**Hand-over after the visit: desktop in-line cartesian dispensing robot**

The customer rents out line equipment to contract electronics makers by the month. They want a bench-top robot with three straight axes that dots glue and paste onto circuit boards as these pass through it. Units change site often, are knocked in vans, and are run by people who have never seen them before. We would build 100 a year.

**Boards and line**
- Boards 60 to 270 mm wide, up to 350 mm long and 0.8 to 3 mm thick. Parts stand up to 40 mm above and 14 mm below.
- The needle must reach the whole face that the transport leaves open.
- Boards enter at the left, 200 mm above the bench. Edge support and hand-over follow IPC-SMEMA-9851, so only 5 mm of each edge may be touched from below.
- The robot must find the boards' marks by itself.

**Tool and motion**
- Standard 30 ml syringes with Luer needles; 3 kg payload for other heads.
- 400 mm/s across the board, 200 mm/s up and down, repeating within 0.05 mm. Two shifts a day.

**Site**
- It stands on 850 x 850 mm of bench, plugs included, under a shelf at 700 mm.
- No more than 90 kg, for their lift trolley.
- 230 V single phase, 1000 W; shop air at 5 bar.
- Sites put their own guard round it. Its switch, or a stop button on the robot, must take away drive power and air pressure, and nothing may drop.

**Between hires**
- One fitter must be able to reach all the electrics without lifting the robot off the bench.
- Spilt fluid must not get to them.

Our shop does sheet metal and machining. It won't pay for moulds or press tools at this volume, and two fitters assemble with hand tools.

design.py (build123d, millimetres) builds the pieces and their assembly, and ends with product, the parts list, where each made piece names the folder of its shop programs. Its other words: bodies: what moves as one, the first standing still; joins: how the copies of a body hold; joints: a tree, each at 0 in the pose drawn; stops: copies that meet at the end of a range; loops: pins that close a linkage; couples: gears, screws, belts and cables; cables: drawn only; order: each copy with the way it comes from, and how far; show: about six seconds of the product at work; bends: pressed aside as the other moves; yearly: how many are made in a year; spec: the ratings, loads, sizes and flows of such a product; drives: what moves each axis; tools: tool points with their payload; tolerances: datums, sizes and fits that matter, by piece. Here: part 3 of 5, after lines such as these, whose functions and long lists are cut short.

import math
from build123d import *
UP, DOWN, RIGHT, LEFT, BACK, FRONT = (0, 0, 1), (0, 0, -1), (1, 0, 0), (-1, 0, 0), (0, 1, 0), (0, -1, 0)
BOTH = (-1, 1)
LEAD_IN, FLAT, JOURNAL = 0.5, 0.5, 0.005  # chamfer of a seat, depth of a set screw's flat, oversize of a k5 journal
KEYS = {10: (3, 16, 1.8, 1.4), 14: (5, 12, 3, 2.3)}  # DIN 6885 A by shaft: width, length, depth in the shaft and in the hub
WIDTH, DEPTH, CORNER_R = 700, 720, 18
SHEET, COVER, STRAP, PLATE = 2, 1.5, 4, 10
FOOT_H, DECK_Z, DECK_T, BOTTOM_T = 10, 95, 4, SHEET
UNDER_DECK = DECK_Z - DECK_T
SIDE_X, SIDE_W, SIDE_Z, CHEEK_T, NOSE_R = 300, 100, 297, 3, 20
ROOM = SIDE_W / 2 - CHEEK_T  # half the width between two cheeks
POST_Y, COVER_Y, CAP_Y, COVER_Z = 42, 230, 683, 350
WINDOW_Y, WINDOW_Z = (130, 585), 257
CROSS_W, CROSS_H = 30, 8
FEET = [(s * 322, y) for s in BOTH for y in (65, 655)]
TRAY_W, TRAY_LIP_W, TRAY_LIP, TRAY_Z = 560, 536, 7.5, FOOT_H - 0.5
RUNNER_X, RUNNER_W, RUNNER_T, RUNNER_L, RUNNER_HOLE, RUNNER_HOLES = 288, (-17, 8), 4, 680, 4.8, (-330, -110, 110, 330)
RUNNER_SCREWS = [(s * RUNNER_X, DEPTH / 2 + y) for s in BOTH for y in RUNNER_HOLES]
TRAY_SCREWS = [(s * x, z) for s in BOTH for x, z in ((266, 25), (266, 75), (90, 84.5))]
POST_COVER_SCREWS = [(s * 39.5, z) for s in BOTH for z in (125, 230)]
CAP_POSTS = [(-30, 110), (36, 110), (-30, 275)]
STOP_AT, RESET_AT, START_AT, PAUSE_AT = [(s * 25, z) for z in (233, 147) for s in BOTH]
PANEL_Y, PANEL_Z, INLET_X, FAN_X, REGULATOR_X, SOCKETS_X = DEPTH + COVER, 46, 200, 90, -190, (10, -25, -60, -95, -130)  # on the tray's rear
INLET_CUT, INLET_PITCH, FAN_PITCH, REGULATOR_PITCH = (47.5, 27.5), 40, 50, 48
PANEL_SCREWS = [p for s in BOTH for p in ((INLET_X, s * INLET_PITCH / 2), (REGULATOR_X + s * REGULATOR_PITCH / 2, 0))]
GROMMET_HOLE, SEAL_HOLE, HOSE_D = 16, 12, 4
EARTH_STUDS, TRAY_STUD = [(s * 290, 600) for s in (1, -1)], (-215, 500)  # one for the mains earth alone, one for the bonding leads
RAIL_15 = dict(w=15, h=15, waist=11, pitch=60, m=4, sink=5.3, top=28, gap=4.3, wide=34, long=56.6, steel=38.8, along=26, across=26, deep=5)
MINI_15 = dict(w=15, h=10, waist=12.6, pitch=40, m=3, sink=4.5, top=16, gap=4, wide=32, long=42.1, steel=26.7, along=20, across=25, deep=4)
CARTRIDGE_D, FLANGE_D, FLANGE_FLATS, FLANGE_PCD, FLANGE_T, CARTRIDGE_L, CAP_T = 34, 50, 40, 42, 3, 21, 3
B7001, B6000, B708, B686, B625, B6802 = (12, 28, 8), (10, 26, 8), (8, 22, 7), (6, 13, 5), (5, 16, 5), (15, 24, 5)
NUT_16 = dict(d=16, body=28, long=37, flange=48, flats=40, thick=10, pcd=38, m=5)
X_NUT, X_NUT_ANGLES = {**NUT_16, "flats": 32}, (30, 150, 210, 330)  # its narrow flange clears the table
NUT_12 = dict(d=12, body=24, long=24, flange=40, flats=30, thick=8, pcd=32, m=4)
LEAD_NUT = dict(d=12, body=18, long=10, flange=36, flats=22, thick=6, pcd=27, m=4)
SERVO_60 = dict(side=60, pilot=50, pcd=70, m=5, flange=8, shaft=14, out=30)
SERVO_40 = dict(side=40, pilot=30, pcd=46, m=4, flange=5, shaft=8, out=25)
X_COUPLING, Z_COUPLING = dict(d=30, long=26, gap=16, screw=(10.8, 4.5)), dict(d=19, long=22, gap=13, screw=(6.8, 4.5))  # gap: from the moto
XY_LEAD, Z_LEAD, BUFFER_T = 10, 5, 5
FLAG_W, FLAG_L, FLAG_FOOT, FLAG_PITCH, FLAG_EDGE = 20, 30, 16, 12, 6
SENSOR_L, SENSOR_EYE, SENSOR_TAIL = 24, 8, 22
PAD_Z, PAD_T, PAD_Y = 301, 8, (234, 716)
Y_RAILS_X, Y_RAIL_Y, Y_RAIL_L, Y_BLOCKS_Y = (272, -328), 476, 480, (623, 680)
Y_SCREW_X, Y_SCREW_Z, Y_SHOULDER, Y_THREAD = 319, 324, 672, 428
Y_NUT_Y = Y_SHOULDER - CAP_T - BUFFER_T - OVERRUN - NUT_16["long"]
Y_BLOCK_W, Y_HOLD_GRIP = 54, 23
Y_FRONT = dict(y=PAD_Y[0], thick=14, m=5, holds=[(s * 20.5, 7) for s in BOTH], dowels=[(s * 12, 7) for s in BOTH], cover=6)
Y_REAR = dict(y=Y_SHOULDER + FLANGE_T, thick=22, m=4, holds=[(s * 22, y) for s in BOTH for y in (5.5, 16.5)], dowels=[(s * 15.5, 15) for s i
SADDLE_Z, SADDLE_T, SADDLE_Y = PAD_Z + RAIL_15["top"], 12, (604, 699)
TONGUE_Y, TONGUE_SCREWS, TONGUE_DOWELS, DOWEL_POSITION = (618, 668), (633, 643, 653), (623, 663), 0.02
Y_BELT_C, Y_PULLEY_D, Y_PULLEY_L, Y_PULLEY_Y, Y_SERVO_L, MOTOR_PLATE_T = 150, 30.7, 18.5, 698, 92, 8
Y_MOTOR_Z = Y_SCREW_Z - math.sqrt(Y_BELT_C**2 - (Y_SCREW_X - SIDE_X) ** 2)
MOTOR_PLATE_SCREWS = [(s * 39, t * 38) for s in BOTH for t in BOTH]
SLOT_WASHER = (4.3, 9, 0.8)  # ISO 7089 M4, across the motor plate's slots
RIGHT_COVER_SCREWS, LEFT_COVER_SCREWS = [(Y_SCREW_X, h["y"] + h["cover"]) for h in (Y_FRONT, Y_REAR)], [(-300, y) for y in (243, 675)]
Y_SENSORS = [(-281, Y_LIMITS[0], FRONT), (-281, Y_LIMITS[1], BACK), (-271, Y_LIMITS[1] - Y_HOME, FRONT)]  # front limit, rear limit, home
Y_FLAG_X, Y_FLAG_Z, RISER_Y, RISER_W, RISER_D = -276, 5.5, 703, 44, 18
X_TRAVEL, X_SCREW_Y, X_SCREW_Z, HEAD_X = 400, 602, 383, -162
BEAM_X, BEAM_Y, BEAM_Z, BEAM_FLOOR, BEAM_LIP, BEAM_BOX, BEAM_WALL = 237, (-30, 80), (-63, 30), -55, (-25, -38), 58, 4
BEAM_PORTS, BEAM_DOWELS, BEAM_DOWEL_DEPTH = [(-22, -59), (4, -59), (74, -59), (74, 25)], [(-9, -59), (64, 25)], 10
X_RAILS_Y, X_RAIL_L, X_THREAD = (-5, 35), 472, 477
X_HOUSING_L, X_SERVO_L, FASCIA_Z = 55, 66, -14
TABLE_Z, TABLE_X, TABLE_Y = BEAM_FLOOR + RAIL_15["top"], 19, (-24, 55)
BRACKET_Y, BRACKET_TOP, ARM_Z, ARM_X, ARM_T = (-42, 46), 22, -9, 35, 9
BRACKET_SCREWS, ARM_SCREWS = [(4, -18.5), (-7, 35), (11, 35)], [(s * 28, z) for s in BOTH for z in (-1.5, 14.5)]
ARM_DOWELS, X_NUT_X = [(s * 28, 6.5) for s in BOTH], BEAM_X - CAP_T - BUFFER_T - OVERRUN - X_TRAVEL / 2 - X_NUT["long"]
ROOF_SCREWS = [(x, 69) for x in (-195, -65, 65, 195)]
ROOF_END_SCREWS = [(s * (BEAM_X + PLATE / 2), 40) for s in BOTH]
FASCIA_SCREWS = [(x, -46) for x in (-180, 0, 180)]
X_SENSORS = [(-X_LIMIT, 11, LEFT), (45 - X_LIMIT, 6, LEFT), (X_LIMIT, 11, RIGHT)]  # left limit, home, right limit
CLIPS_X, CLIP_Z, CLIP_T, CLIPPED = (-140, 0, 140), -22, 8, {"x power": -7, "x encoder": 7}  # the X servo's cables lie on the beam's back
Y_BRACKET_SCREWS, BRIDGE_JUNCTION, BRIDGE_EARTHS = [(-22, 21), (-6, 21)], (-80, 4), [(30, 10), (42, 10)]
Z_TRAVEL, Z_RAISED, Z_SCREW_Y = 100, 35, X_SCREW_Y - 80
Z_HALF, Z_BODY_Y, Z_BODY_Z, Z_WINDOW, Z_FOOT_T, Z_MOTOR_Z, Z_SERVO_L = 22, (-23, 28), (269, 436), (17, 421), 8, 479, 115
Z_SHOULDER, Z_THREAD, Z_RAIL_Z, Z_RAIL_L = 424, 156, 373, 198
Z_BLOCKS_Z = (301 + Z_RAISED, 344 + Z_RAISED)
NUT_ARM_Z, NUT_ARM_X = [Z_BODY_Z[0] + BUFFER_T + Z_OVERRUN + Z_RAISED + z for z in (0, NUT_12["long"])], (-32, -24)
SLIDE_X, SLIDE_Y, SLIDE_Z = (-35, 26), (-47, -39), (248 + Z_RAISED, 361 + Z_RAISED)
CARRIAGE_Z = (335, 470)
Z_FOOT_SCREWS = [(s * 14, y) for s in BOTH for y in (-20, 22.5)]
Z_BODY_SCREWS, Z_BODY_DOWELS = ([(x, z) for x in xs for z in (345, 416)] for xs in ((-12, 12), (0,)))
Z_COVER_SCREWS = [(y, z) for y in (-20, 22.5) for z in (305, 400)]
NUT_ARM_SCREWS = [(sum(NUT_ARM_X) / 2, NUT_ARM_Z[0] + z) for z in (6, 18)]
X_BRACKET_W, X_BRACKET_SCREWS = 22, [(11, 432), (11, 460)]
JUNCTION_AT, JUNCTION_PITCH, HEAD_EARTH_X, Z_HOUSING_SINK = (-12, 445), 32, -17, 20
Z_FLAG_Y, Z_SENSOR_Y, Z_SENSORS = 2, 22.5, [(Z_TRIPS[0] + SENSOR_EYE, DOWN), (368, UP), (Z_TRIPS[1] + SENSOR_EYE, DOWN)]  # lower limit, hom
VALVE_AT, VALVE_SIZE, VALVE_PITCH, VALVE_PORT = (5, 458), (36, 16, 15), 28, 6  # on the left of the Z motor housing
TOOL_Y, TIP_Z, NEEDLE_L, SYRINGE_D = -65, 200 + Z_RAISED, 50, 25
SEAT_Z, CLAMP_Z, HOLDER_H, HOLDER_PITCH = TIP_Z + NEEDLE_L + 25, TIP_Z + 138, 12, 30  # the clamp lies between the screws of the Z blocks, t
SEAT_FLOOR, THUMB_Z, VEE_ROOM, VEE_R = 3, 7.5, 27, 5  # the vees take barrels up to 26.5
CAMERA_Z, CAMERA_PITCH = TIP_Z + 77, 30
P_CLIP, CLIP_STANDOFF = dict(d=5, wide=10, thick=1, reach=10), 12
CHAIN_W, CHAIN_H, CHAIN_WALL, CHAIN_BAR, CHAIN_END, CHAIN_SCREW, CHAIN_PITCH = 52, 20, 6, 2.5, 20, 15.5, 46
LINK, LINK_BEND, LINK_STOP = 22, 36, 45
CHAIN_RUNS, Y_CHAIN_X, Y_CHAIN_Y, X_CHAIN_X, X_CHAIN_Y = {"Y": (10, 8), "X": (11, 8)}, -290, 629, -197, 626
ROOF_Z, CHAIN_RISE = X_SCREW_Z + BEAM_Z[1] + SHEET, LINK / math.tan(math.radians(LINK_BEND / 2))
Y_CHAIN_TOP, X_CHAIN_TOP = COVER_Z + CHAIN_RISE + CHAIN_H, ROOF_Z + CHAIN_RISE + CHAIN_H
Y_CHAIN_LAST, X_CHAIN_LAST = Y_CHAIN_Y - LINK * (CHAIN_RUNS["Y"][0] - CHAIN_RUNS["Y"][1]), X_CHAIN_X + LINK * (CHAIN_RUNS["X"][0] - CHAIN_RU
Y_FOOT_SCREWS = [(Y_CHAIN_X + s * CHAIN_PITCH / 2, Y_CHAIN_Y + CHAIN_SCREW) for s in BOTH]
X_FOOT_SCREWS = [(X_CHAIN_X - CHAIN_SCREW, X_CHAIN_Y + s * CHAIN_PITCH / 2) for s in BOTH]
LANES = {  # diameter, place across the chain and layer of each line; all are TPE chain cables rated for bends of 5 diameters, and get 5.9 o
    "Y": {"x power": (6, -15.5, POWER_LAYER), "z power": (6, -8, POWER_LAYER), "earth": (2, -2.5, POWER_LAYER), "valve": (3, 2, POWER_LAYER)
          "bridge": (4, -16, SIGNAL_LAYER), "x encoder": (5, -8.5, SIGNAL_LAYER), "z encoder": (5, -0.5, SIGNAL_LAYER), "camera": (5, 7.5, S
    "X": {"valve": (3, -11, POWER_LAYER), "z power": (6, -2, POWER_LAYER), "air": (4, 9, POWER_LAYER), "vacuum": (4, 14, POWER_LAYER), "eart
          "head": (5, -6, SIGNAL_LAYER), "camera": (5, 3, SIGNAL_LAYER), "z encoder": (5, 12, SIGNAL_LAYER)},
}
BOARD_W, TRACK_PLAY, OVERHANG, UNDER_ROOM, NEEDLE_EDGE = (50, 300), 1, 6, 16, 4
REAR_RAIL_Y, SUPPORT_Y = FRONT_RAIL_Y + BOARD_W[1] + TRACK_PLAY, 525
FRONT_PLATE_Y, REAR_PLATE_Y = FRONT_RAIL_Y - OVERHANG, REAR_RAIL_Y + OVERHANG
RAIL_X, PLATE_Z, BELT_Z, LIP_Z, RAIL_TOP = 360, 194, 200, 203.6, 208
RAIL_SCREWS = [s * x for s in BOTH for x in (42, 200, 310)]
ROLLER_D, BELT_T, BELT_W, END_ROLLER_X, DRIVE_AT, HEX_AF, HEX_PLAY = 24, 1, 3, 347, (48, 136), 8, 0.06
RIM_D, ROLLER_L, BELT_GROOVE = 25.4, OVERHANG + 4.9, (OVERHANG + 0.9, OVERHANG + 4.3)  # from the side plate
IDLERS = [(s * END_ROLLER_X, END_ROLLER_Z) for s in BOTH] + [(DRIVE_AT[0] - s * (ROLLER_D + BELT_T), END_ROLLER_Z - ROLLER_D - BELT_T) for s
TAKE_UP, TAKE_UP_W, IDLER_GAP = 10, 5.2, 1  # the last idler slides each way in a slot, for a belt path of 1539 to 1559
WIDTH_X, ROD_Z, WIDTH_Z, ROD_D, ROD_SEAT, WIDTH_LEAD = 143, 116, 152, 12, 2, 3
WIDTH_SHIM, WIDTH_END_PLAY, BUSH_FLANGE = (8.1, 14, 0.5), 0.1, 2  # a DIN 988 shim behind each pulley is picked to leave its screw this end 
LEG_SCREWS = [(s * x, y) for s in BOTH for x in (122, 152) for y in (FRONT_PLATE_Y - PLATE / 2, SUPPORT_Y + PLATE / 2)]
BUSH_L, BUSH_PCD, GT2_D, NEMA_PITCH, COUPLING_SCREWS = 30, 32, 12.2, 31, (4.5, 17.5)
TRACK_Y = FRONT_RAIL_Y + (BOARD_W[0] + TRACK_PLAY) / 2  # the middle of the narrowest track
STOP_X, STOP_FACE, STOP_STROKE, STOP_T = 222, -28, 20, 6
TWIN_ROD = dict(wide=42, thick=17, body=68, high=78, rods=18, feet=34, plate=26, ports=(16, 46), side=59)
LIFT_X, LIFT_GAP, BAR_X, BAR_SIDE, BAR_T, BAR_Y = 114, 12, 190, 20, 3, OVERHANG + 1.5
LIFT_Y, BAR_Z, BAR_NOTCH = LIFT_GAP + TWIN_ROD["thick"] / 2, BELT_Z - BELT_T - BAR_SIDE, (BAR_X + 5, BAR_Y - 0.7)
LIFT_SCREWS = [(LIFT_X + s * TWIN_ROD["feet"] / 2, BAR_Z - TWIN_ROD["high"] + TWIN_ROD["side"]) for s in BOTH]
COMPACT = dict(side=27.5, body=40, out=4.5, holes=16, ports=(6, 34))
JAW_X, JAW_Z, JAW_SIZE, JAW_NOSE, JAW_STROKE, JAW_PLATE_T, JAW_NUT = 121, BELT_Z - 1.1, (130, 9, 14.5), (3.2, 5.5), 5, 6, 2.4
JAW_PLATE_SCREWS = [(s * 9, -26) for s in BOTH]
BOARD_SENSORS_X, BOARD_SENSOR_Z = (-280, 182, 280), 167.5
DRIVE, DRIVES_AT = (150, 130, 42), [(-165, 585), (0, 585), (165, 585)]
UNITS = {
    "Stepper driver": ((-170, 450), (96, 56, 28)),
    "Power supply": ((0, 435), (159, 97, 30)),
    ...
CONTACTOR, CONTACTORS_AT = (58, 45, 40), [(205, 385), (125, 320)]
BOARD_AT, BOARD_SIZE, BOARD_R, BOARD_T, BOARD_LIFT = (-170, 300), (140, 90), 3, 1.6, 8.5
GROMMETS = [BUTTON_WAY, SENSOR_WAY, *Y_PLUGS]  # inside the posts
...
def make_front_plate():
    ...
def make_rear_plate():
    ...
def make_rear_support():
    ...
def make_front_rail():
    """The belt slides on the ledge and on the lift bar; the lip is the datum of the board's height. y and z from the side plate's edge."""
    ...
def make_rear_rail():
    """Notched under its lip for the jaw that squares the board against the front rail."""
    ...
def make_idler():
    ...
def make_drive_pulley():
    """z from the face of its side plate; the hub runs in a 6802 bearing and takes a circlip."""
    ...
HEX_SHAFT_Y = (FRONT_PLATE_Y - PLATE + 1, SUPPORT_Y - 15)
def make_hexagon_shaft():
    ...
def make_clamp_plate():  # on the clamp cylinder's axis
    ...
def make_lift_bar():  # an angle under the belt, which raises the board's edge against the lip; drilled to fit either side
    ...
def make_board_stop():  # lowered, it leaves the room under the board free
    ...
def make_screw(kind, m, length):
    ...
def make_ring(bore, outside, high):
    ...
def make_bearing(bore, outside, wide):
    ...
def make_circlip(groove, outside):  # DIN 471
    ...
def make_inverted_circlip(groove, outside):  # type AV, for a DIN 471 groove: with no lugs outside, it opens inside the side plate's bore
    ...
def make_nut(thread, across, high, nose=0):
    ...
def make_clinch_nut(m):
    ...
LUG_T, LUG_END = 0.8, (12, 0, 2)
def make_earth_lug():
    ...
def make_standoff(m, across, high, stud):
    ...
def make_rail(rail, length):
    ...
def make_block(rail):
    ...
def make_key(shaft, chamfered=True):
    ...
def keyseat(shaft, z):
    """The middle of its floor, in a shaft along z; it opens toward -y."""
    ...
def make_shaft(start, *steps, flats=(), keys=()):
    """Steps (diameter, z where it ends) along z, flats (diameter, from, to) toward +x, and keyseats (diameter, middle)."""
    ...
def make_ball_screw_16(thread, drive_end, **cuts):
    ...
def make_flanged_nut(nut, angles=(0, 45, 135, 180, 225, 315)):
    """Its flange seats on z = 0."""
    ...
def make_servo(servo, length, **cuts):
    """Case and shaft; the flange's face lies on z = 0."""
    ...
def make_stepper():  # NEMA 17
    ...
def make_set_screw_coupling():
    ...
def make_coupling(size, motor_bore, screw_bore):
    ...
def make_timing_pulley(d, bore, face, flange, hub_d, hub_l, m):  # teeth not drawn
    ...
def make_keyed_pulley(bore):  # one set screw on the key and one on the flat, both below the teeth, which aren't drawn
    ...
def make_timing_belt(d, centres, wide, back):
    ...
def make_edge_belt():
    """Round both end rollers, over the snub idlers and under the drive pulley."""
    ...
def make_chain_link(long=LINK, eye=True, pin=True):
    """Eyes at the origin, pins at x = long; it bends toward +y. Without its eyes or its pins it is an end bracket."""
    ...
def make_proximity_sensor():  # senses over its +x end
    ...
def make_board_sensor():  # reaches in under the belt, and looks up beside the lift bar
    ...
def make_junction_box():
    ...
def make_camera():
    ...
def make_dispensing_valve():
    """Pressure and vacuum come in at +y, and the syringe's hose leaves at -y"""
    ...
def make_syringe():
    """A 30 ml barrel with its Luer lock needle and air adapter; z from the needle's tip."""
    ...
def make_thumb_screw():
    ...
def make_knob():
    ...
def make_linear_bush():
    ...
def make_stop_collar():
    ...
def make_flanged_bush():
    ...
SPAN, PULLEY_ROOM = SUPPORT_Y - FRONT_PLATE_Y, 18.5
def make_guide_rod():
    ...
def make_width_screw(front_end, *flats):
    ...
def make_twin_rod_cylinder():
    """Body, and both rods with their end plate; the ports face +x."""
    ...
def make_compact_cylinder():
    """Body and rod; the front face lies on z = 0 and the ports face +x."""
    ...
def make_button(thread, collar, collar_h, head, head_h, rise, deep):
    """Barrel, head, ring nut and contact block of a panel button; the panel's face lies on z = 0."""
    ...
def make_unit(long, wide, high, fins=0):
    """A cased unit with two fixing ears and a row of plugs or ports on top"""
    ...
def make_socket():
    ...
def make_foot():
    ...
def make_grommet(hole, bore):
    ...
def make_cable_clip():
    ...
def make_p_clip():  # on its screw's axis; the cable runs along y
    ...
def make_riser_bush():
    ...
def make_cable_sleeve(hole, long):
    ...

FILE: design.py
def make_edge_trim():
    """Lines the slot in the cable cap; x from the slot's middle, z from the cap's top."""
    with BuildPart() as trim:
        for grow, z, high, mode in ((3, 0, 1, Mode.ADD), (0, 0, -SHEET, Mode.ADD), (3, -SHEET, -1, Mode.ADD), (-1, 2, -3 * SHEET, Mode.SUBTRACT)):
            with BuildSketch(Plane.XY.offset(z)):
                window((-RISER_W / 2 - grow, RISER_W / 2 + grow), (CAP_Y - 10, RISER_Y + RISER_D / 2 + grow), 3 + grow, Mode.ADD)
            extrude(amount=high, mode=mode)
        slab((-RISER_W, RISER_W), (CAP_Y - 10, CAP_Y + 1), (-2 * SHEET, 2), Mode.SUBTRACT)
    return trim.part


def make_strain_relief(axis):
    """A slit rubber block that grips the cables in a chain's end bracket."""
    w, low = CHAIN_W / 2 - CHAIN_WALL, CHAIN_BAR - CHAIN_H / 2
    with BuildPart() as block:
        slab((-3, 3), (low, -low), (-w, w))
        for d, lane, layer in LANES[axis].values():
            drill([(-3, layer, -lane)], RIGHT, d, 6)
            slab((-3, 3), (layer, math.copysign(low, layer)), (-lane - 0.5, 0.5 - lane), Mode.SUBTRACT)
    return block.part


# ---------------------------------------------------------------- places

BRIDGE, HEAD = Location((0, X_SCREW_Y, X_SCREW_Z)), Location((HEAD_X, Z_SCREW_Y, 0))
X_MOTOR_X = BEAM_X + PLATE + X_HOUSING_L
X_SCREW = at((BEAM_X, X_SCREW_Y, X_SCREW_Z), LEFT, FRONT)
Y_SCREW = at((Y_SCREW_X, Y_SHOULDER, Y_SCREW_Z), FRONT, RIGHT)
Z_SCREW = HEAD * at((0, 0, Z_SHOULDER), DOWN, RIGHT)
X_MOTOR, Y_MOTOR, Z_MOTOR = BRIDGE * at((X_MOTOR_X, 0, 0), LEFT, UP), at((SIDE_X, CAP_Y, Y_MOTOR_Z), BACK), HEAD * at((0, 0, Z_MOTOR_Z), DOWN, FRONT)
Y_PULLEYS = [Y_MOTOR * Pos(0, 0, Y_PULLEY_Y - CAP_Y), Y_SCREW * Pos(0, 0, Y_SHOULDER - Y_PULLEY_Y - Y_PULLEY_L)]
Y_KEYS = [(SERVO_60["shaft"], 22), (10, -34)]  # the shaft's diameter and the middle of its keyseat, for motor and screw
BUFFERS = [X_SCREW * Pos(0, 0, CAP_T), BRIDGE * at((-BEAM_X, 0, 0), RIGHT), Y_SCREW * Pos(0, 0, CAP_T), at((Y_SCREW_X, Y_FRONT["y"] + Y_FRONT["thick"], Y_SCREW_Z), BACK)]
WIDTH_PULLEYS = [at((s * WIDTH_X, SUPPORT_Y - PULLEY_ROOM, WIDTH_Z), BACK, UP) for s in BOTH]
KNOB = at((-WIDTH_X, FRONT_PLATE_Y - PLATE - 1, WIDTH_Z), FRONT, UP)
BELT_SIDES = [(FRONT_PLATE_Y, BACK), (REAR_PLATE_Y, FRONT)]
IDLER_PLACES = [at((x, y, z), way) for y, way in BELT_SIDES for x, z in IDLERS]
TAKE_UPS = [place * at((0, 0, -PLATE), DOWN) for place in IDLER_PLACES[3::4]]
DRIVE_PLACES = [at((DRIVE_AT[0], y, DRIVE_AT[1]), way) for y, way in BELT_SIDES]
LIFTS = [at((LIFT_X, y + way[1] * LIFT_Y, BAR_Z - TWIN_ROD["high"]), UP, LEFT) for y, way in BELT_SIDES]
LIFT_SPACERS = [at((x, y, z), way) for y, way in BELT_SIDES for x, z in LIFT_SCREWS]
FITTINGS = [lift * at((TWIN_ROD["wide"] / 2, 0, z), RIGHT) for lift in LIFTS for z in TWIN_ROD["ports"]]
CONVEYOR_COUPLING = at((DRIVE_AT[0], SUPPORT_Y - 2, DRIVE_AT[1]), FRONT)
SENSOR_PLACES = ([at((x, y, PAD_Z), UP, way) for x, y, way in Y_SENSORS] + [BRIDGE * at((x, BEAM_BOX, z), FRONT, way) for x, z, way in X_SENSORS]
                 + [HEAD * at((-Z_HALF, Z_SENSOR_Y, z), LEFT, way) for z, way in Z_SENSORS])
FLAG_PLACES = [at((Y_FLAG_X, TONGUE_Y[0], SADDLE_Z + Y_FLAG_Z), FRONT, LEFT), BRIDGE * at((HEAD_X, BRACKET_Y[1], ARM_Z + FLAG_EDGE), BACK, LEFT),
               HEAD * at((NUT_ARM_X[0], Z_FLAG_Y, sum(NUT_ARM_Z) / 2), LEFT, UP)]
CARRIAGE_BACK = Z_BODY_Y[1] + PLATE
JUNCTIONS = [BRIDGE * at((BRIDGE_JUNCTION[0], BEAM_Y[1], BRIDGE_JUNCTION[1]), BACK), HEAD * at((JUNCTION_AT[0], CARRIAGE_BACK, JUNCTION_AT[1]), BACK, UP)]
VALVE = HEAD * at((-Z_HALF, *VALVE_AT), LEFT, UP)
CLIPS = [BRIDGE * at((x, BEAM_Y[1], CLIP_Z), BACK, LEFT) for x in CLIPS_X]
P_CLIPS = [at((Z_HALF + COVER + out, y, z), RIGHT, way) for (y, z), out, way in zip(Z_COVER_SCREWS[2:], (0, CLIP_STANDOFF), (FRONT, BACK))]  # on the head
STOP, RESET, START, PAUSE = [at((SIDE_X + x, POST_Y, z), FRONT) for x, z in (STOP_AT, RESET_AT, START_AT, PAUSE_AT)]
BEHIND_PANEL = at((0, 0, -SHEET), DOWN)
STUD_Z = FOOT_H + BOTTOM_T
EARTH_LUGS = [at((*TRAY_STUD, TRAY_Z), UP, LEFT), *[BRIDGE * at((-BEAM_X - PLATE, y, z), LEFT, way) for (y, z), way in zip(BRIDGE_EARTHS, (FRONT, UP))],
              HEAD * at((HEAD_EARTH_X, Z_BODY_Y[1] + PLATE / 2, CARRIAGE_Z[1]), UP, BACK)]
STOPPER, CLAMP = Location((STOP_X, TRACK_Y, DECK_Z)), at((JAW_X, REAR_PLATE_Y + PLATE + JAW_PLATE_T, JAW_Z), FRONT)
ELBOWS = [STOPPER * at((TWIN_ROD["wide"] / 2, 0, z), RIGHT, BACK) for z in TWIN_ROD["ports"]] + [CLAMP * at((COMPACT["side"] / 2, 0, -z), RIGHT, FRONT) for z in COMPACT["ports"]]
CHAIN_FEET = {"Y": at((Y_CHAIN_X, Y_CHAIN_Y, COVER_Z + CHAIN_H / 2), LEFT, FRONT), "X": at((X_CHAIN_X, X_CHAIN_Y, ROOF_Z + CHAIN_H / 2), FRONT, RIGHT)}


def chain_angles(axis, rolled=0):
    """The bend at each pivot, once so many more links have come down."""
    lower, upper = CHAIN_RUNS[axis]
    return [0] * (lower + rolled) + [LINK_BEND] * (180 // LINK_BEND) + [0] * (upper - rolled)


def chain_places(axis):
    """Each link, and last the moving end."""
    places = [CHAIN_FEET[axis] * Pos(-LINK, 0, 0)]
    for angle in chain_angles(axis):
        places.append(places[-1] * Pos(LINK, 0, 0) * Rot(0, 0, angle))
    return places[1:]


def heads(frame, way, points):
    return [frame * at(p, way) for p in points]


HERE, CARRIAGE = Location(), BRIDGE * Pos(HEAD_X, 0, 0)
# Each set of screws: kind, thread, length, the body that it rides on, and where the heads bear
SCREWS = {
    "runners": ("Button", 4, 8, "frame", heads(HERE, DOWN, [(x, y, FOOT_H - RUNNER_T) for x, y in RUNNER_SCREWS])),
    "tray": ("Button", 4, 8, "frame", heads(HERE, BACK, [(x, PANEL_Y, z) for x, z in TRAY_SCREWS])),
    "units": ("Button", 3, 6, "frame", heads(HERE, UP, [(x, y, TRAY_Z + 3) for x, y in UNIT_SCREWS])),
    "board": ("Button", 3, 6, "frame", heads(HERE, UP, [(x, y, TRAY_Z + BOARD_LIFT + BOARD_T) for x, y in BOARD_SCREWS])),
    "rear panel": ("Button", 3, 8, "frame", heads(Pos(0, PANEL_Y + 3, PANEL_Z), BACK, [(x, 0, z) for x, z in PANEL_SCREWS])),
    "fan": ("Button", 4, 8, "frame", heads(Pos(FAN_X, PANEL_Y, PANEL_Z), BACK, [(x, 0, z) for x, z in square(FAN_PITCH, FAN_PITCH)])),
    "post covers": ("Button", 3, 6, "frame", heads(HERE, BACK, [(s * SIDE_X + x, WINDOW_Y[0] + SHEET, z) for s in BOTH for x, z in POST_COVER_SCREWS])),
    "caps": ("Button", 4, 8, "frame", heads(HERE, BACK, [(s * SIDE_X + x, DEPTH, z) for s in BOTH for x, z in CAP_POSTS])),
    "y covers": ("Button", 3, 6, "frame", heads(HERE, UP, [(x, y, COVER_Z) for x, y in RIGHT_COVER_SCREWS + LEFT_COVER_SCREWS])),
    "cover studs": ("Set", 4, 16, "frame", heads(HERE, UP, [(x, y, PAD_Z + 8) for x, y in LEFT_COVER_SCREWS])),
    "y rails": ("Cap", 4, 16, "frame", heads(Pos(0, Y_RAIL_Y, PAD_Z + RAIL_15["h"] - RAIL_15["sink"]), UP, [(x, y, 0) for x in Y_RAILS_X for y in rail_holes(RAIL_15, Y_RAIL_L)])),
    **{f"y {end} block": ("Cap", h["m"], 30, "frame", heads(Pos(Y_SCREW_X, h["y"], PAD_Z + Y_HOLD_GRIP), UP, [(x, y, 0) for x, y in h["holds"]])) for end, h in (("rear", Y_REAR), ("front", Y_FRONT))},
    "y cartridge": ("Button", 4, 12, "frame", heads(Y_SCREW, UP, [(x, y, CAP_T) for x, y in bolt_circle(FLANGE_PCD)])),
    "y motor": ("Cap", 5, 16, "frame", heads(Y_MOTOR, DOWN, [(x, y, -SERVO_60["flange"]) for x, y in bolt_circle(SERVO_60["pcd"])])),
    "y motor plate": ("Cap", 4, 16, "frame", heads(Y_MOTOR, UP, [(x, y, MOTOR_PLATE_T + SLOT_WASHER[2]) for x, y in MOTOR_PLATE_SCREWS])),
    **{f"{body} {on}": ("Set", 4, 4, body, [pulley * at((0, 0, Y_PULLEY_L / 2), way) * Pos(0, 0, d / 2 + rise + 4)])
       for body, pulley, (d, _) in zip(("y rotor", "y screw"), Y_PULLEYS, Y_KEYS) for on, way, rise in (("flat", RIGHT, -FLAT), ("key", FRONT, KEYS[d][0] - KEYS[d][2]))},
    "y chain foot": ("Button", 3, 6, "frame", heads(HERE, UP, [(x, y, COVER_Z + CHAIN_BAR) for x, y in Y_FOOT_SCREWS])),
    "y chain head": ("Cap", 3, 10, "bridge", heads(Pos(Y_CHAIN_X, Y_CHAIN_LAST + CHAIN_SCREW, Y_CHAIN_TOP + STRAP), UP, [(s * CHAIN_PITCH / 2, 0, 0) for s in BOTH])),
    **{f"{side} saddle": ("Cap", 4, 16, "bridge", heads(HERE, UP, [(x + u, y + v, SADDLE_Z + SADDLE_T) for y in Y_BLOCKS_Y for u, v in BLOCK_HOLES])) for x, side in zip(Y_RAILS_X, ("drive", "guide"))},

    **{f"{side} tongue": ("Cap", 5, 20, "bridge", heads(HERE, DOWN, [(s * (BEAM_X + PLATE / 2), y, SADDLE_Z) for y in TONGUE_SCREWS])) for s, side in zip(BOTH, ("guide", "drive"))},
    "y nut": ("Button", 5, 20, "bridge", heads(Pos(Y_SCREW_X, Y_NUT_Y - NUT_16["thick"], Y_SCREW_Z), FRONT, [(x, 0, z) for x, z in bolt_circle(NUT_16["pcd"])])),
    "motor end": ("Cap", 4, 16, "bridge", heads(BRIDGE, RIGHT, [(BEAM_X + 5.5, y, z) for y, z in BEAM_PORTS])),
    "idle end": ("Cap", 4, 16, "bridge", heads(BRIDGE, LEFT, [(-BEAM_X - 5.5, y, z) for y, z in BEAM_PORTS])),
    "x rails": ("Cap", 4, 16, "bridge", heads(BRIDGE, UP, [(x, y, BEAM_FLOOR + RAIL_15["h"] - RAIL_15["sink"]) for y in X_RAILS_Y for x in rail_holes(RAIL_15, X_RAIL_L)])),
    "x cartridge": ("Button", 4, 12, "bridge", heads(X_SCREW, UP, [(x, y, CAP_T) for x, y in bolt_circle(FLANGE_PCD)])),
    "x motor": ("Cap", 5, 75, "bridge", heads(X_MOTOR, DOWN, [(x, y, -SERVO_60["flange"]) for x, y in bolt_circle(SERVO_60["pcd"])])),
    "x top cover": ("Button", 3, 6, "bridge", heads(BRIDGE, UP, [(x, y, BEAM_Z[1] + SHEET) for x, y in ROOF_SCREWS + ROOF_END_SCREWS])),
    "x front cover": ("Button", 3, 6, "bridge", heads(BRIDGE, FRONT, [(x, BEAM_Y[0] - COVER, z) for x, z in FASCIA_SCREWS])),
    "clips": ("Cap", 3, 12, "bridge", [p * Pos(0, 0, CLIP_T) for p in CLIPS]),
    "y bracket": ("Cap", 4, 12, "bridge", heads(BRIDGE, LEFT, [(-BEAM_X - PLATE - STRAP, y, z) for y, z in Y_BRACKET_SCREWS])),
    "x chain foot": ("Button", 3, 6, "bridge", heads(HERE, UP, [(x, y, ROOF_Z + CHAIN_BAR) for x, y in X_FOOT_SCREWS])),
    "x chain head": ("Cap", 3, 10, "carriage", heads(Pos(X_CHAIN_LAST - CHAIN_SCREW, X_CHAIN_Y, X_CHAIN_TOP + STRAP), UP, [(0, s * CHAIN_PITCH / 2, 0) for s in BOTH])),
    "x table": ("Cap", 4, 10, "carriage", heads(CARRIAGE, UP, [(u, y + v, TABLE_Z + 5.5) for y in X_RAILS_Y for u, v in BLOCK_HOLES])),
    "x nut bracket": ("Cap", 5, 40, "carriage", heads(CARRIAGE, UP, [(x, y, BRACKET_TOP - 8) for x, y in BRACKET_SCREWS])),
    "x nut": ("Button", 5, 20, "carriage", heads(CARRIAGE, LEFT, [(X_NUT_X - X_NUT["thick"], y, z) for y, z in X_NUT_HOLES])),
    "carriage plate": ("Cap", 5, 12, "carriage", heads(CARRIAGE, FRONT, [(x, BRACKET_Y[0] - 4.5, z) for x, z in ARM_SCREWS])),
    "x bracket": ("Cap", 4, 12, "carriage", heads(HEAD, BACK, [(x, CARRIAGE_BACK + STRAP, z) for x, z in X_BRACKET_SCREWS])),
    "z body": ("Cap", 5, 12, "carriage", heads(HEAD, BACK, [(x, Z_BODY_Y[1] + 4.5, z) for x, z in Z_BODY_SCREWS])),
    "z housing": ("Cap", 4, 30, "carriage", heads(HEAD, UP, [(x, y, Z_MOTOR_Z - Z_HOUSING_SINK) for x, y in bolt_circle(SERVO_40["pcd"], (135, 315))])),
    "z motor": ("Cap", 4, 55, "carriage", heads(HEAD, UP, [(x, y, Z_MOTOR_Z + SERVO_40["flange"]) for x, y in bolt_circle(SERVO_40["pcd"], (45, 225))])),
    "z foot": ("Cap", 3, 10, "carriage", heads(HEAD, DOWN, [(x, y, Z_BODY_Z[0] - 4.5) for x, y in Z_FOOT_SCREWS])),
    "z rail": ("Cap", 3, 10, "carriage", heads(HEAD * Pos(0, MINI_15["sink"] - MINI_15["h"], 0), FRONT, Z_RAIL_HOLES)),
    "z cover": ("Button", 3, 6, "carriage", heads(HEAD, RIGHT, [(Z_HALF + COVER, y, z) for y, z in Z_COVER_SCREWS[:2]])),
    **{f"{which} clip": ("Button", 3, long, "carriage", [HEAD * p * Pos(0, 0, 2 * P_CLIP["thick"])]) for which, long, p in zip(("lower", "upper"), (8, 6), P_CLIPS)},
    "valve": ("Cap", 3, 12, "carriage", heads(VALVE, UP, [(s * VALVE_PITCH / 2, 0, 6) for s in BOTH])),
    "z nut": ("Cap", 4, 16, "slide", heads(HEAD, UP, [(x, y, NUT_ARM_Z[1] + NUT_12["thick"]) for x, y in bolt_circle(NUT_12["pcd"], PAIR)])),
    "z slide": ("Cap", 3, 8, "slide", heads(HEAD, FRONT, [(u, SLIDE_Y[0] + 3.3, z + v) for z in Z_BLOCKS_Z for u, v in MINI_HOLES])),
    "z nut arm": ("Cap", 4, 12, "slide", heads(HEAD, FRONT, [(x, SLIDE_Y[0] + 4.5, z) for x, z in NUT_ARM_SCREWS])),
    "holders": ("Cap", 4, 12, "slide", heads(HEAD, BACK, [(s * HOLDER_PITCH / 2, SLIDE_Y[1] - 4.5, z + HOLDER_H / 2) for s in BOTH for z in (SEAT_Z, CLAMP_Z)])),
    "camera": ("Cap", 3, 12, "slide", heads(HEAD, RIGHT, [(SLIDE_X[1] + 6.5, sum(SLIDE_Y) / 2, CAMERA_Z + s * CAMERA_PITCH / 2) for s in BOTH])),
    "legs": ("Cap", 5, 12, "frame", heads(HERE, DOWN, [(x, y, UNDER_DECK) for x, y in LEG_SCREWS])),
    "rods front": ("Cap", 5, 16, "frame", heads(HERE, FRONT, [(s * WIDTH_X, FRONT_PLATE_Y - PLATE, ROD_Z) for s in BOTH])),
    "rods rear": ("Cap", 5, 16, "frame", heads(HERE, BACK, [(s * WIDTH_X, SUPPORT_Y + PLATE, ROD_Z) for s in BOTH])),
    "front rail": ("Cap", 4, 16, "frame", heads(HERE, UP, [(x, FRONT_PLATE_Y - PLATE / 2, RAIL_TOP - 5.5) for x in RAIL_SCREWS])),
    "rear rail": ("Cap", 4, 16, "rear rail", heads(HERE, UP, [(x, REAR_PLATE_Y + PLATE / 2, RAIL_TOP - 5.5) for x in RAIL_SCREWS])),
    "front idlers": ("Cap", 5, 16, "frame", [p * Pos(0, 0, IDLER_GAP + B625[2]) for p in IDLER_PLACES[:3]]),
    "front take-up": ("Cap", 5, 25, "frame", [IDLER_PLACES[3] * Pos(0, 0, IDLER_GAP + B625[2])]),
    "front lift": ("Cap", 3, 35, "frame", [p * Pos(0, 0, LIFT_GAP + TWIN_ROD["thick"] - 3.5) for p in LIFT_SPACERS[:2]]),
    "rear idlers": ("Cap", 5, 16, "rear rail", [p * Pos(0, 0, IDLER_GAP + B625[2]) for p in IDLER_PLACES[4:7]]),
    "rear take-up": ("Cap", 5, 25, "rear rail", [IDLER_PLACES[7] * Pos(0, 0, IDLER_GAP + B625[2])]),
    "rear lift": ("Cap", 3, 35, "rear rail", [p * Pos(0, 0, LIFT_GAP + TWIN_ROD["thick"] - 3.5) for p in LIFT_SPACERS[2:]]),
    **{f"{body} bar": ("Button", 3, 8, body, heads(p, UP, [(s * TWIN_ROD["plate"] / 2, 0, TWIN_ROD["high"] + BAR_T) for s in BOTH])) for body, p in zip(("front lift", "rear lift"), LIFTS)},
    "bushes": ("Cap", 4, 16, "rear rail", heads(HERE, BACK, [(s * WIDTH_X + t * pcd / 2, REAR_PLATE_Y + PLATE + 6, z) for s in BOTH for t in BOTH for z, pcd in ((ROD_Z, BUSH_PCD), (WIDTH_Z, LEAD_NUT["pcd"]))])),
    "knob": ("Set", 4, 5, "knob", heads(KNOB, RIGHT, [(9 - FLAT, 0, 4)])),
    **{f"{body} pulley": ("Set", 3, 4, body, heads(p, RIGHT, [(8 - FLAT, 0, 3.5)])) for body, p in zip(("knob", "width screw"), WIDTH_PULLEYS)},
    "stepper": ("Cap", 3, 10, "frame", heads(Pos(DRIVE_AT[0], SUPPORT_Y + 3.5, DRIVE_AT[1]), FRONT, [(x, 0, z) for x, z in square(NEMA_PITCH, NEMA_PITCH)])),
    "coupling": ("Set", 4, 5, "conveyor shaft", heads(CONVEYOR_COUPLING, RIGHT, [(r + 5, 0, z) for r, z in zip((2, 3), COUPLING_SCREWS)])),
    "stop cylinder": ("Cap", 3, 10, "frame", heads(STOPPER, DOWN, [(s * TWIN_ROD["feet"] / 2, 0, -DECK_T) for s in BOTH])),
    "stop": ("Cap", 3, 12, "stop", heads(STOPPER, UP, [(s * TWIN_ROD["plate"] / 2, 0, TWIN_ROD["high"] + STOP_T) for s in BOTH])),
    "clamp plate": ("Cap", 4, 12, "rear rail", heads(CLAMP, DOWN, [(x, y, 0) for x, y in JAW_PLATE_SCREWS])),
    "clamp cylinder": ("Cap", 3, 45, "rear rail", heads(CLAMP, DOWN, [(x, y, -COMPACT["body"]) for x, y in square(COMPACT["holes"], COMPACT["holes"])])),
    "jaw stud": ("Set", 3, 12, "clamp", heads(CLAMP, UP, [(0, 0, COMPACT["out"] + 7)])),
    "board sensors": ("Cap", 3, 12, "frame", heads(HERE, BACK, [(x - 6.5, FRONT_PLATE_Y + 7, BOARD_SENSOR_Z) for x in BOARD_SENSORS_X])),
    **{f"{body} earth": ("Button", 4, 8, body, [p * Pos(0, 0, LUG_T) for p in lugs]) for body, lugs in (("bridge", EARTH_LUGS[1:3]), ("carriage", EARTH_LUGS[3:]))},
    **{f"{body} sensors": ("Cap", 3, 8, body, [p * Pos(0, 0, 4) for p in SENSOR_PLACES[3 * k:3 * k + 3]]) for k, body in enumerate(("frame", "bridge", "carriage"))},
    **{f"{body} flag": ("Button", 3, 6, body, heads(p, UP, [(s * FLAG_PITCH / 2, 0, SHEET) for s in BOTH])) for body, p in zip(("bridge", "carriage", "slide"), FLAG_PLACES)},
    **{f"{body} junction": ("Cap", 3, long, body, heads(p, UP, [(s * JUNCTION_PITCH / 2, 0, 6) for s in BOTH])) for body, long, p in zip(("bridge", "carriage"), (10, 12), JUNCTIONS)},
}
# Each set of clinch nuts: thread, the sheet that they are pressed into, and their seats
CLINCHED = {
    "runners": (4, "Bottom frame-1", heads(HERE, UP, [(x, y, STUD_Z) for x, y in RUNNER_SCREWS])),
    "tray": (4, "Rear panel-1", heads(HERE, FRONT, [(x, DEPTH - SHEET, z) for x, z in TRAY_SCREWS])),
    "units": (3, "Electrical tray-1", heads(HERE, DOWN, [(x, y, TRAY_Z - COVER) for x, y in UNIT_SCREWS])),
    "rear panel": (3, "Electrical tray-1", heads(HERE, FRONT, [(x, DEPTH, PANEL_Z + z) for x, z in PANEL_SCREWS])),
    **{f"liner {k}": (3, f"Window liner-{k}", heads(HERE, FRONT, [(s * SIDE_X + x, WINDOW_Y[0] - SHEET, z) for x, z in POST_COVER_SCREWS])) for k, s in enumerate(BOTH, 1)},
    "y chain foot": (3, "Guide cover-1", heads(HERE, DOWN, [(x, y, COVER_Z - SHEET) for x, y in Y_FOOT_SCREWS])),
    "x chain foot": (3, "X top cover-1", heads(HERE, DOWN, [(x, y, ROOF_Z - SHEET) for x, y in X_FOOT_SCREWS])),
}
# Each set of dowels: diameter, the piece that they are pressed into, and where they stand out of it by half their length
DOWELS = {
    "y housings": (4, "Drive pad-1", heads(HERE, UP, [(Y_SCREW_X + x, h["y"] + y, PAD_Z) for h in (Y_FRONT, Y_REAR) for x, y in h["dowels"]])),
    **{f"{end} end": (4, "Bridge beam-1", heads(BRIDGE, (s, 0, 0), [(s * BEAM_X, y, z) for y, z in BEAM_DOWELS])) for s, end in zip(BOTH, ("idle", "motor"))},
    "carriage plate": (4, "X nut bracket-1", heads(CARRIAGE, FRONT, [(x, BRACKET_Y[0], z) for x, z in ARM_DOWELS])),
    "z body": (4, "Z body-1", heads(HEAD, BACK, [(x, Z_BODY_Y[1], z) for x, z in Z_BODY_DOWELS])),
    **{f"{side.lower()} tongue": (5, f"{side} saddle-1", heads(HERE, UP, [(s * (BEAM_X + PLATE / 2), TONGUE_DOWELS[0], SADDLE_Z + SADDLE_T)])) for s, side in zip(BOTH, ("Guide", "Drive"))},
}
DIAMOND_PINS = heads(HERE, UP, [(s * (BEAM_X + PLATE / 2), TONGUE_DOWELS[1], SADDLE_Z + SADDLE_T) for s in BOTH])  # each squares a tongue about its round dowel


def screws(*size):
    screw = make_screw(*size)
    return [place * screw for row in SCREWS.values() if row[:3] == size for place in row[4]]


def clinch_nuts(m):
    nut = make_clinch_nut(m)
    return [place * nut for size, _, places in CLINCHED.values() if size == m for place in places]


def dowels(d):  # ISO 8734, four diameters long
    pin = make_shaft(0, (d, 4 * d))
    return [place * Pos(0, 0, -2 * d) * pin for size, _, places in DOWELS.values() if size == d for place in places]


if __name__ == "__main__":
    outer_cheek, inner_cheek, liner, post_cover, bulkhead = make_outer_cheek(), make_inner_cheek(), make_window_liner(), make_post_cover(), make_bulkhead()
    cartridge, bearing_cap, flag, cover_post = make_bearing_cartridge(), make_bearing_cap(), make_sensor_flag(), make_cover_post()
    idler, drive_pulley, twin_rod, clamp_cylinder = make_idler(), make_drive_pulley(), make_twin_rod_cylinder(), make_compact_cylinder()
    y_rail, x_rail, block, z_block = make_rail(RAIL_15, Y_RAIL_L), make_rail(RAIL_15, X_RAIL_L), make_block(RAIL_15), make_block(MINI_15)
    b7001, b6000, b708, b686, b625, b6802 = (make_bearing(*size) for size in (B7001, B6000, B708, B686, B625, B6802))
    x_servo, z_servo, stepper = make_servo(SERVO_60, X_SERVO_L), make_servo(SERVO_40, Z_SERVO_L), make_stepper()
    y_servo = make_servo(SERVO_60, Y_SERVO_L, flats=[(SERVO_60["shaft"], 15, SERVO_60["out"])], keys=Y_KEYS[:1])
    mushroom, large_button, small_button = make_button(22, 29.5, 11, 40, 19, 39, 47), make_button(22, 29.5, 12, 24, 10, 26, 47), make_button(16, 21, 3, 17, 4, 8, 36)
    sensor, board_sensor, junction, foot, socket = make_proximity_sensor(), make_board_sensor(), make_junction_box(), make_foot(), make_socket()
    grommet, seal, runner, lift_bar = make_grommet(GROMMET_HOLE, 12), make_grommet(SEAL_HOLE, HOSE_D), make_tray_runner(), make_lift_bar()
    guide_rod, linear_bush, flanged_bush, lead_nut = make_guide_rod(), make_linear_bush(), make_flanged_bush(), make_flanged_nut(LEAD_NUT, PAIR)
    servo_drive, contactor, width_pulley = make_unit(*DRIVE, fins=7), make_unit(*CONTACTOR), make_timing_pulley(GT2_D, 8, 7, 16, 16, 7, 3)
    chain_link, chain_foot, chain_head = make_chain_link(), make_chain_link(CHAIN_END, eye=False), make_chain_link(CHAIN_END, pin=False)
    screw_axes = [(X_SCREW, X_THREAD), (Y_SCREW, Y_THREAD)]
    on_tray = {name: Pos(*middle, TRAY_Z) * make_unit(*size, fins=4 * (name == "Power supply")) for name, (middle, size) in UNITS.items()}
    assembly = Compound(children=[
        Location((0, 0, UNDER_DECK)) * make_deck(),  # Deck-1
        Location((0, 0, UNDER_DECK)) * make_deck_corner(),  # Deck corner-1
        Location((0, 0, UNDER_DECK)) * make_seam_strip(),  # Seam strip-1
        Location((0, 0, FOOT_H)) * make_base_skirt(),  # Base skirt-1
        Location((0, DEPTH, 0)) * make_rear_panel(),  # Rear panel-1
        Location((0, 0, FOOT_H)) * make_bottom_frame(),  # Bottom frame-1
        *[at((s * RUNNER_X, DEPTH / 2, FOOT_H), UP, (s, 0, 0)) * runner for s in BOTH],  # Tray runner
        *[Location((x, y, FOOT_H + BOTTOM_T)) * make_nut(10, 17, 8) for x, y in FEET],  # Weld nut
        *[Location((x, y, 0)) * foot for x, y in FEET],  # Foot
        *[Location((x, y, STUD_Z)) * make_shaft(0, (7, 2), (5, 12)) for x, y in EARTH_STUDS],  # Earth stud
        *[Location((x, y, STUD_Z + 2)) * make_nut(5, 8, 4.7) for x, y in EARTH_STUDS],  # Earth nut
        Location((*TRAY_STUD, TRAY_Z - COVER)) * make_shaft(0, (4, 10)),  # Tray stud-1
        Location((*TRAY_STUD, TRAY_Z + LUG_T)) * make_nut(4, 7, 3.2),  # Tray nut-1
        *[p * make_earth_lug() for p in EARTH_LUGS],  # Earth lug
        *[Location((s * (SIDE_X + ROOM + CHEEK_T / 2), 0, 0)) * outer_cheek for s in BOTH],  # Outer cheek
        *[Location((s * (SIDE_X - ROOM - CHEEK_T / 2), 0, 0)) * inner_cheek for s in BOTH],  # Inner cheek
        Location((-SIDE_X, 0, 0)) * make_post_front(),  # Post front-1
        Location((SIDE_X, 0, 0)) * make_control_front(),  # Control front-1
        *[Location((s * SIDE_X, 0, 0)) * liner for s in BOTH],  # Window liner
        *[Location((s * SIDE_X, WINDOW_Y[0], 0)) * post_cover for s in BOTH],  # Post cover
        *[Location((s * SIDE_X, CAP_Y, 0)) * bulkhead for s in BOTH],  # Bulkhead
        Location((-SIDE_X, 0, PAD_Z)) * make_guide_pad(),  # Guide pad-1
        Location((SIDE_X, 0, PAD_Z)) * make_drive_pad(),  # Drive pad-1
        Location((0, PAD_Y[1] - CROSS_W / 2, PAD_Z - CROSS_H / 2)) * make_cross_member(),  # Cross member-1
        *[at((s * SIDE_X + x, CAP_Y, z), BACK) * make_standoff(4, 7, DEPTH - SHEET - CAP_Y, 6) for s in BOTH for x, z in CAP_POSTS],  # Cap standoff
        Location((-SIDE_X, 0, 0)) * make_cable_cap(),  # Cable cap-1
        Location((Y_CHAIN_X, 0, COVER_Z)) * make_edge_trim(),  # Edge trim-1
        Location((SIDE_X, 0, 0)) * make_belt_cap(),  # Belt cap-1
        Location((-SIDE_X, 0, COVER_Z)) * make_guide_cover(),  # Guide cover-1
        Location((SIDE_X, 0, COVER_Z)) * make_drive_cover(),  # Drive cover-1
        *[Location((x, y, PAD_Z)) * cover_post for x, y in LEFT_COVER_SCREWS],  # Cover post
        *[Location((x, y, UNDER_DECK)) * grommet for x, y in GROMMETS],  # Grommet
        *[Location((x, y, UNDER_DECK)) * seal for x, y in SEALS],  # Sealing grommet
        Location((Y_CHAIN_X, RISER_Y, UNDER_DECK)) * make_riser_bush(),  # Riser bush-1

        *[at((x, Y_RAIL_Y, PAD_Z), UP, BACK) * y_rail for x in Y_RAILS_X],  # Y rail
        *[at((x, y, PAD_Z), UP, BACK) * block for x in Y_RAILS_X for y in Y_BLOCKS_Y],  # Y block
        Location((Y_SCREW_X, Y_FRONT["y"], Y_SCREW_Z)) * make_y_front_housing(),  # Y front housing-1
        Location((Y_SCREW_X, Y_REAR["y"], Y_SCREW_Z)) * make_y_rear_housing(),  # Y rear housing-1
        Y_SCREW * make_ball_screw_16(Y_THREAD, 44, flats=[(10, -44, -28)], keys=Y_KEYS[1:]),  # Y ball screw-1
        at((Y_SCREW_X, Y_NUT_Y, Y_SCREW_Z), BACK) * make_flanged_nut(NUT_16),  # Y ball nut-1
        Y_MOTOR * make_y_motor_plate(),  # Y motor plate-1
        *[Y_MOTOR * Pos(x, y, MOTOR_PLATE_T) * make_ring(*SLOT_WASHER) for x, y in MOTOR_PLATE_SCREWS],  # Slot washer
        Y_MOTOR * y_servo[0],  # Y servo-1
        Y_MOTOR * y_servo[1],  # Y servo shaft-1
        Y_MOTOR * keyseat(*Y_KEYS[0]) * make_key(Y_KEYS[0][0]),  # Y motor key-1
        Y_PULLEYS[0] * make_keyed_pulley(Y_KEYS[0][0]),  # Y motor pulley-1
        Y_SCREW * keyseat(*Y_KEYS[1]) * make_key(Y_KEYS[1][0]),  # Y screw key-1
        Y_PULLEYS[1] * make_keyed_pulley(Y_KEYS[1][0]),  # Y screw pulley-1
        at((SIDE_X, Y_PULLEY_Y + (Y_PULLEY_L - 15) / 2, Y_MOTOR_Z), BACK, (Y_SCREW_X - SIDE_X, 0, Y_SCREW_Z - Y_MOTOR_Z)) * make_timing_belt(Y_PULLEY_D, Y_BELT_C, 15, 1.7),  # Y belt-1
        CHAIN_FEET["Y"] * Pos(-CHAIN_END, 0, 0) * chain_foot,  # Y chain foot-1
        *[p * chain_link for p in chain_places("Y")[:-1]],  # Y chain link
        chain_places("Y")[-1] * chain_head,  # Y chain head-1
        *[p * make_strain_relief("Y") for p in (CHAIN_FEET["Y"] * Pos(-5, 0, 0), chain_places("Y")[-1] * Pos(14, 0, 0))],  # Y strain relief

        *[p * cartridge for p, _ in screw_axes],  # Bearing cartridge
        *[p * bearing_cap for p, _ in screw_axes],  # Bearing cap
        *[p * Pos(0, 0, -k * B7001[2]) * b7001[0] for p, _ in screw_axes for k in (2, 1)],  # Fixed bearing inner
        *[p * Pos(0, 0, -k * B7001[2]) * b7001[1] for p, _ in screw_axes for k in (2, 1)],  # Fixed bearing outer
        *[p * at((0, 0, -2 * B7001[2]), DOWN) * make_nut(12, 16, 6, 1) for p, _ in screw_axes],  # Lock nut
        *[p * Pos(0, 0, long) * b6000[0] for p, long in screw_axes],  # Floating bearing inner
        *[p * Pos(0, 0, long) * b6000[1] for p, long in screw_axes],  # Floating bearing outer
        *[p * Pos(0, 0, long + B6000[2]) * make_circlip(9.6, 13) for p, long in screw_axes],  # Screw circlip
        *[p * make_ring(18, 28, BUFFER_T) for p in BUFFERS],  # Buffer

        Location((Y_RAILS_X[0], 0, SADDLE_Z)) * make_drive_saddle(),  # Drive saddle-1
        Location((Y_RAILS_X[1], 0, SADDLE_Z)) * make_guide_saddle(),  # Guide saddle-1
        BRIDGE * make_bridge_beam(),  # Bridge beam-1
        BRIDGE * Pos(BEAM_X, 0, 0) * make_motor_end_plate(),  # Motor end plate-1
        BRIDGE * Pos(-BEAM_X, 0, 0) * make_idle_end_plate(),  # Idle end plate-1
        *[BRIDGE * Pos(0, y, BEAM_FLOOR) * x_rail for y in X_RAILS_Y],  # X rail
        *[CARRIAGE * Pos(0, y, BEAM_FLOOR) * block for y in X_RAILS_Y],  # X block
        X_SCREW * make_ball_screw_16(X_THREAD, 34),  # X ball screw-1
        CARRIAGE * at((X_NUT_X, 0, 0), RIGHT) * make_flanged_nut(X_NUT, X_NUT_ANGLES),  # X ball nut-1
        X_MOTOR * make_x_motor_housing(),  # X motor housing-1
        X_MOTOR * Pos(0, 0, X_COUPLING["gap"]) * make_coupling(X_COUPLING, SERVO_60["shaft"], 10),  # X coupling-1
        X_MOTOR * x_servo[0],  # X servo-1
        X_MOTOR * x_servo[1],  # X servo shaft-1
        BRIDGE * Pos(0, 0, BEAM_Z[1]) * make_x_top_cover(),  # X top cover-1
        BRIDGE * Pos(0, BEAM_Y[0], 0) * make_x_front_cover(),  # X front cover-1
        BRIDGE * Pos(-BEAM_X - PLATE, 0, 0) * make_y_chain_bracket(),  # Y chain bracket-1
        CHAIN_FEET["X"] * Pos(-CHAIN_END, 0, 0) * chain_foot,  # X chain foot-1
        *[p * chain_link for p in chain_places("X")[:-1]],  # X chain link
        chain_places("X")[-1] * chain_head,  # X chain head-1
        *[p * make_strain_relief("X") for p in (CHAIN_FEET["X"] * Pos(-5, 0, 0), chain_places("X")[-1] * Pos(14, 0, 0))],  # X strain relief

        CARRIAGE * Pos(0, 0, TABLE_Z) * make_x_table(),  # X table-1
        CARRIAGE * make_x_nut_bracket(),  # X nut bracket-1
        HEAD * Pos(0, Z_BODY_Y[1], 0) * make_carriage_plate(),  # Carriage plate-1
        HEAD * Pos(0, CARRIAGE_BACK, 0) * make_x_chain_bracket(),  # X chain bracket-1
        HEAD * make_z_body(),  # Z body-1
        HEAD * Pos(0, 0, Z_BODY_Z[0] - Z_FOOT_T) * make_z_end_plate(),  # Z end plate-1

        HEAD * Pos(0, 0, Z_BODY_Z[1]) * make_z_motor_housing(),  # Z motor housing-1
        HEAD * Pos(Z_HALF, 0, 0) * make_z_cover(),  # Z cover-1
        HEAD * at((0, Z_BODY_Y[0], Z_RAIL_Z), FRONT, UP) * make_rail(MINI_15, Z_RAIL_L),  # Z rail-1
        *[HEAD * at((0, Z_BODY_Y[0], z), FRONT, UP) * z_block for z in Z_BLOCKS_Z],  # Z block
        Z_SCREW * make_shaft(-29, (6, -20), (8, 0), (12, Z_THREAD), (6 + JOURNAL, Z_THREAD + 6)),  # Z ball screw-1
        HEAD * at((0, 0, NUT_ARM_Z[1]), DOWN) * make_flanged_nut(NUT_12, PAIR),  # Z ball nut-1
        *[Z_SCREW * Pos(0, 0, -k * B708[2]) * b708[0] for k in (1, 2)],  # Z fixed bearing inner
        *[Z_SCREW * Pos(0, 0, -k * B708[2]) * b708[1] for k in (1, 2)],  # Z fixed bearing outer
        Z_SCREW * at((0, 0, -2 * B708[2]), DOWN) * make_nut(8, 12, 5, 1),  # Z lock nut-1
        Z_SCREW * Pos(0, 0, Z_THREAD) * b686[0],  # Z floating bearing inner-1
        Z_SCREW * Pos(0, 0, Z_THREAD) * b686[1],  # Z floating bearing outer-1
        *[HEAD * Pos(0, 0, z) * make_ring(14, 23, BUFFER_T) for z in (Z_WINDOW[1] - BUFFER_T, Z_BODY_Z[0])],  # Z buffer
        Z_MOTOR * Pos(0, 0, Z_COUPLING["gap"]) * make_coupling(Z_COUPLING, SERVO_40["shaft"], 6),  # Z coupling-1
        Z_MOTOR * z_servo[0],  # Z servo-1
        Z_MOTOR * z_servo[1],  # Z servo shaft-1
        HEAD * Pos(0, 0, NUT_ARM_Z[0]) * make_z_nut_arm(),  # Z nut arm-1
        HEAD * make_z_slide(),  # Z slide-1
        HEAD * Pos(0, TOOL_Y, SEAT_Z) * make_syringe_seat(),  # Syringe seat-1
        HEAD * Pos(0, TOOL_Y, CLAMP_Z) * make_syringe_clamp(),  # Syringe clamp-1
        HEAD * Pos(0, TOOL_Y, TIP_Z) * make_syringe(),  # Syringe-1
        *[HEAD * at((0, TOOL_Y - SYRINGE_D / 2, z + THUMB_Z), FRONT) * make_thumb_screw() for z in (CLAMP_Z, SEAT_Z)],  # Thumb screw
        VALVE * make_dispensing_valve(),  # Dispensing valve-1
        HEAD * Pos(SLIDE_X[1], sum(SLIDE_Y) / 2, CAMERA_Z) * make_camera(),  # Camera-1
        HEAD * P_CLIPS[1] * Pos(0, 0, -CLIP_STANDOFF) * make_standoff(3, 5.5, CLIP_STANDOFF, 6),  # Clip standoff-1
        *[HEAD * p * make_p_clip() for p in P_CLIPS],  # Camera cable clip
        *[p * sensor for p in SENSOR_PLACES],  # Axis sensor
        *[BRIDGE * at((x - way[0] * SENSOR_TAIL, BEAM_Y[1], z), BACK) * make_cable_sleeve(SEAL_HOLE, BEAM_Y[1] - BEAM_BOX) for x, z, way in X_SENSORS],  # Cable sleeve
        *[p * make_cable_clip() for p in CLIPS],  # Cable clip
        FLAG_PLACES[0] * make_y_flag(),  # Y flag-1
        *[p * flag for p in FLAG_PLACES[1:]],  # Sensor flag
        *[p * junction for p in JUNCTIONS],  # Junction box

        Location((0, FRONT_PLATE_Y, 0)) * make_front_plate(),  # Front plate-1
        Location((0, REAR_PLATE_Y + PLATE, 0)) * make_rear_plate(),  # Rear plate-1
        Location((0, SUPPORT_Y, 0)) * make_rear_support(),  # Rear support-1
        at((0, FRONT_PLATE_Y, PLATE_Z), UP, RIGHT) * make_front_rail(),  # Front rail-1
        at((0, REAR_PLATE_Y, PLATE_Z), UP, LEFT) * make_rear_rail(),  # Rear rail-1
        *[Location((0, y + way[1] * sum(BELT_GROOVE) / 2, 0)) * make_edge_belt() for y, way in BELT_SIDES],  # Edge belt
        *[p * idler for p in IDLER_PLACES],  # Idler
        *[p * make_ring(5.2, 9, IDLER_GAP) for p in IDLER_PLACES],  # Idler spacer
        *[p * Pos(0, 0, IDLER_GAP) * b625[0] for p in IDLER_PLACES],  # Idler bearing inner
        *[p * Pos(0, 0, IDLER_GAP) * b625[1] for p in IDLER_PLACES],  # Idler bearing outer
        *[p * make_ring(5.3, 10, 1) for p in TAKE_UPS],  # Take-up washer
        *[p * Pos(0, 0, 1) * make_nut(5, 8, 4.7) for p in TAKE_UPS],  # Take-up nut
        *[p * drive_pulley for p in DRIVE_PLACES],  # Drive pulley
        *[p * Pos(0, 0, -B6802[2]) * b6802[0] for p in DRIVE_PLACES],  # Pulley bearing inner
        *[p * Pos(0, 0, -B6802[2]) * b6802[1] for p in DRIVE_PLACES],  # Pulley bearing outer
        *[p * Pos(0, 0, -B6802[2] - 1.2) * make_inverted_circlip(14.3, 18.7) for p in DRIVE_PLACES],  # Pulley circlip
        at((DRIVE_AT[0], HEX_SHAFT_Y[0], DRIVE_AT[1]), BACK) * make_hexagon_shaft(),  # Hexagon shaft-1
        CONVEYOR_COUPLING * make_set_screw_coupling(),  # Conveyor coupling-1
        at((DRIVE_AT[0], SUPPORT_Y + PLATE, DRIVE_AT[1]), FRONT) * stepper[0],  # Conveyor motor-1
        at((DRIVE_AT[0], SUPPORT_Y + PLATE, DRIVE_AT[1]), FRONT) * stepper[1],  # Conveyor motor shaft-1
        *[at((s * WIDTH_X, FRONT_PLATE_Y - ROD_SEAT, ROD_Z), BACK) * guide_rod for s in BOTH],  # Guide rod
        *[at((s * WIDTH_X, REAR_PLATE_Y + PLATE, ROD_Z), FRONT) * linear_bush for s in BOTH],  # Linear bush
        *[at((-WIDTH_X, y, ROD_Z), way, UP) * make_stop_collar() for y, way in ((REAR_PLATE_Y + BOARD_W[0] - BOARD_W[1], FRONT), (REAR_PLATE_Y + BUSH_L, BACK))],  # Stop collar
        at((-WIDTH_X, FRONT_PLATE_Y, WIDTH_Z), BACK, UP) * make_width_screw(25, (8, -25, -12)),  # Knob lead screw-1
        at((WIDTH_X, FRONT_PLATE_Y, WIDTH_Z), BACK, UP) * make_width_screw(9),  # Second lead screw-1
        at((-WIDTH_X, REAR_PLATE_Y + PLATE, WIDTH_Z), FRONT) * lead_nut,  # Knob lead nut-1
        at((WIDTH_X, REAR_PLATE_Y + PLATE, WIDTH_Z), FRONT) * lead_nut,  # Second lead nut-1
        *[at((s * WIDTH_X, y, WIDTH_Z), way) * flanged_bush for y, way in ((FRONT_PLATE_Y, FRONT), (SUPPORT_Y, BACK)) for s in BOTH],  # Flanged bush
        *[p * width_pulley for p in WIDTH_PULLEYS],  # Width pulley
        *[at((s * WIDTH_X, SUPPORT_Y - BUSH_FLANGE, WIDTH_Z), FRONT) * make_ring(*WIDTH_SHIM) for s in BOTH],  # Width shim
        at((-WIDTH_X, SUPPORT_Y - PULLEY_ROOM + 8.5, WIDTH_Z), BACK) * make_timing_belt(GT2_D, 2 * WIDTH_X, 6, 0.8),  # Width belt-1
        KNOB * make_knob(),  # Width knob-1
        STOPPER * twin_rod[0],  # Stop cylinder-1
        STOPPER * twin_rod[1],  # Stop cylinder rods-1
        STOPPER * Pos(0, 0, TWIN_ROD["high"]) * make_board_stop(),  # Board stop-1
        Location((JAW_X, REAR_PLATE_Y + PLATE, JAW_Z)) * make_clamp_plate(),  # Clamp plate-1
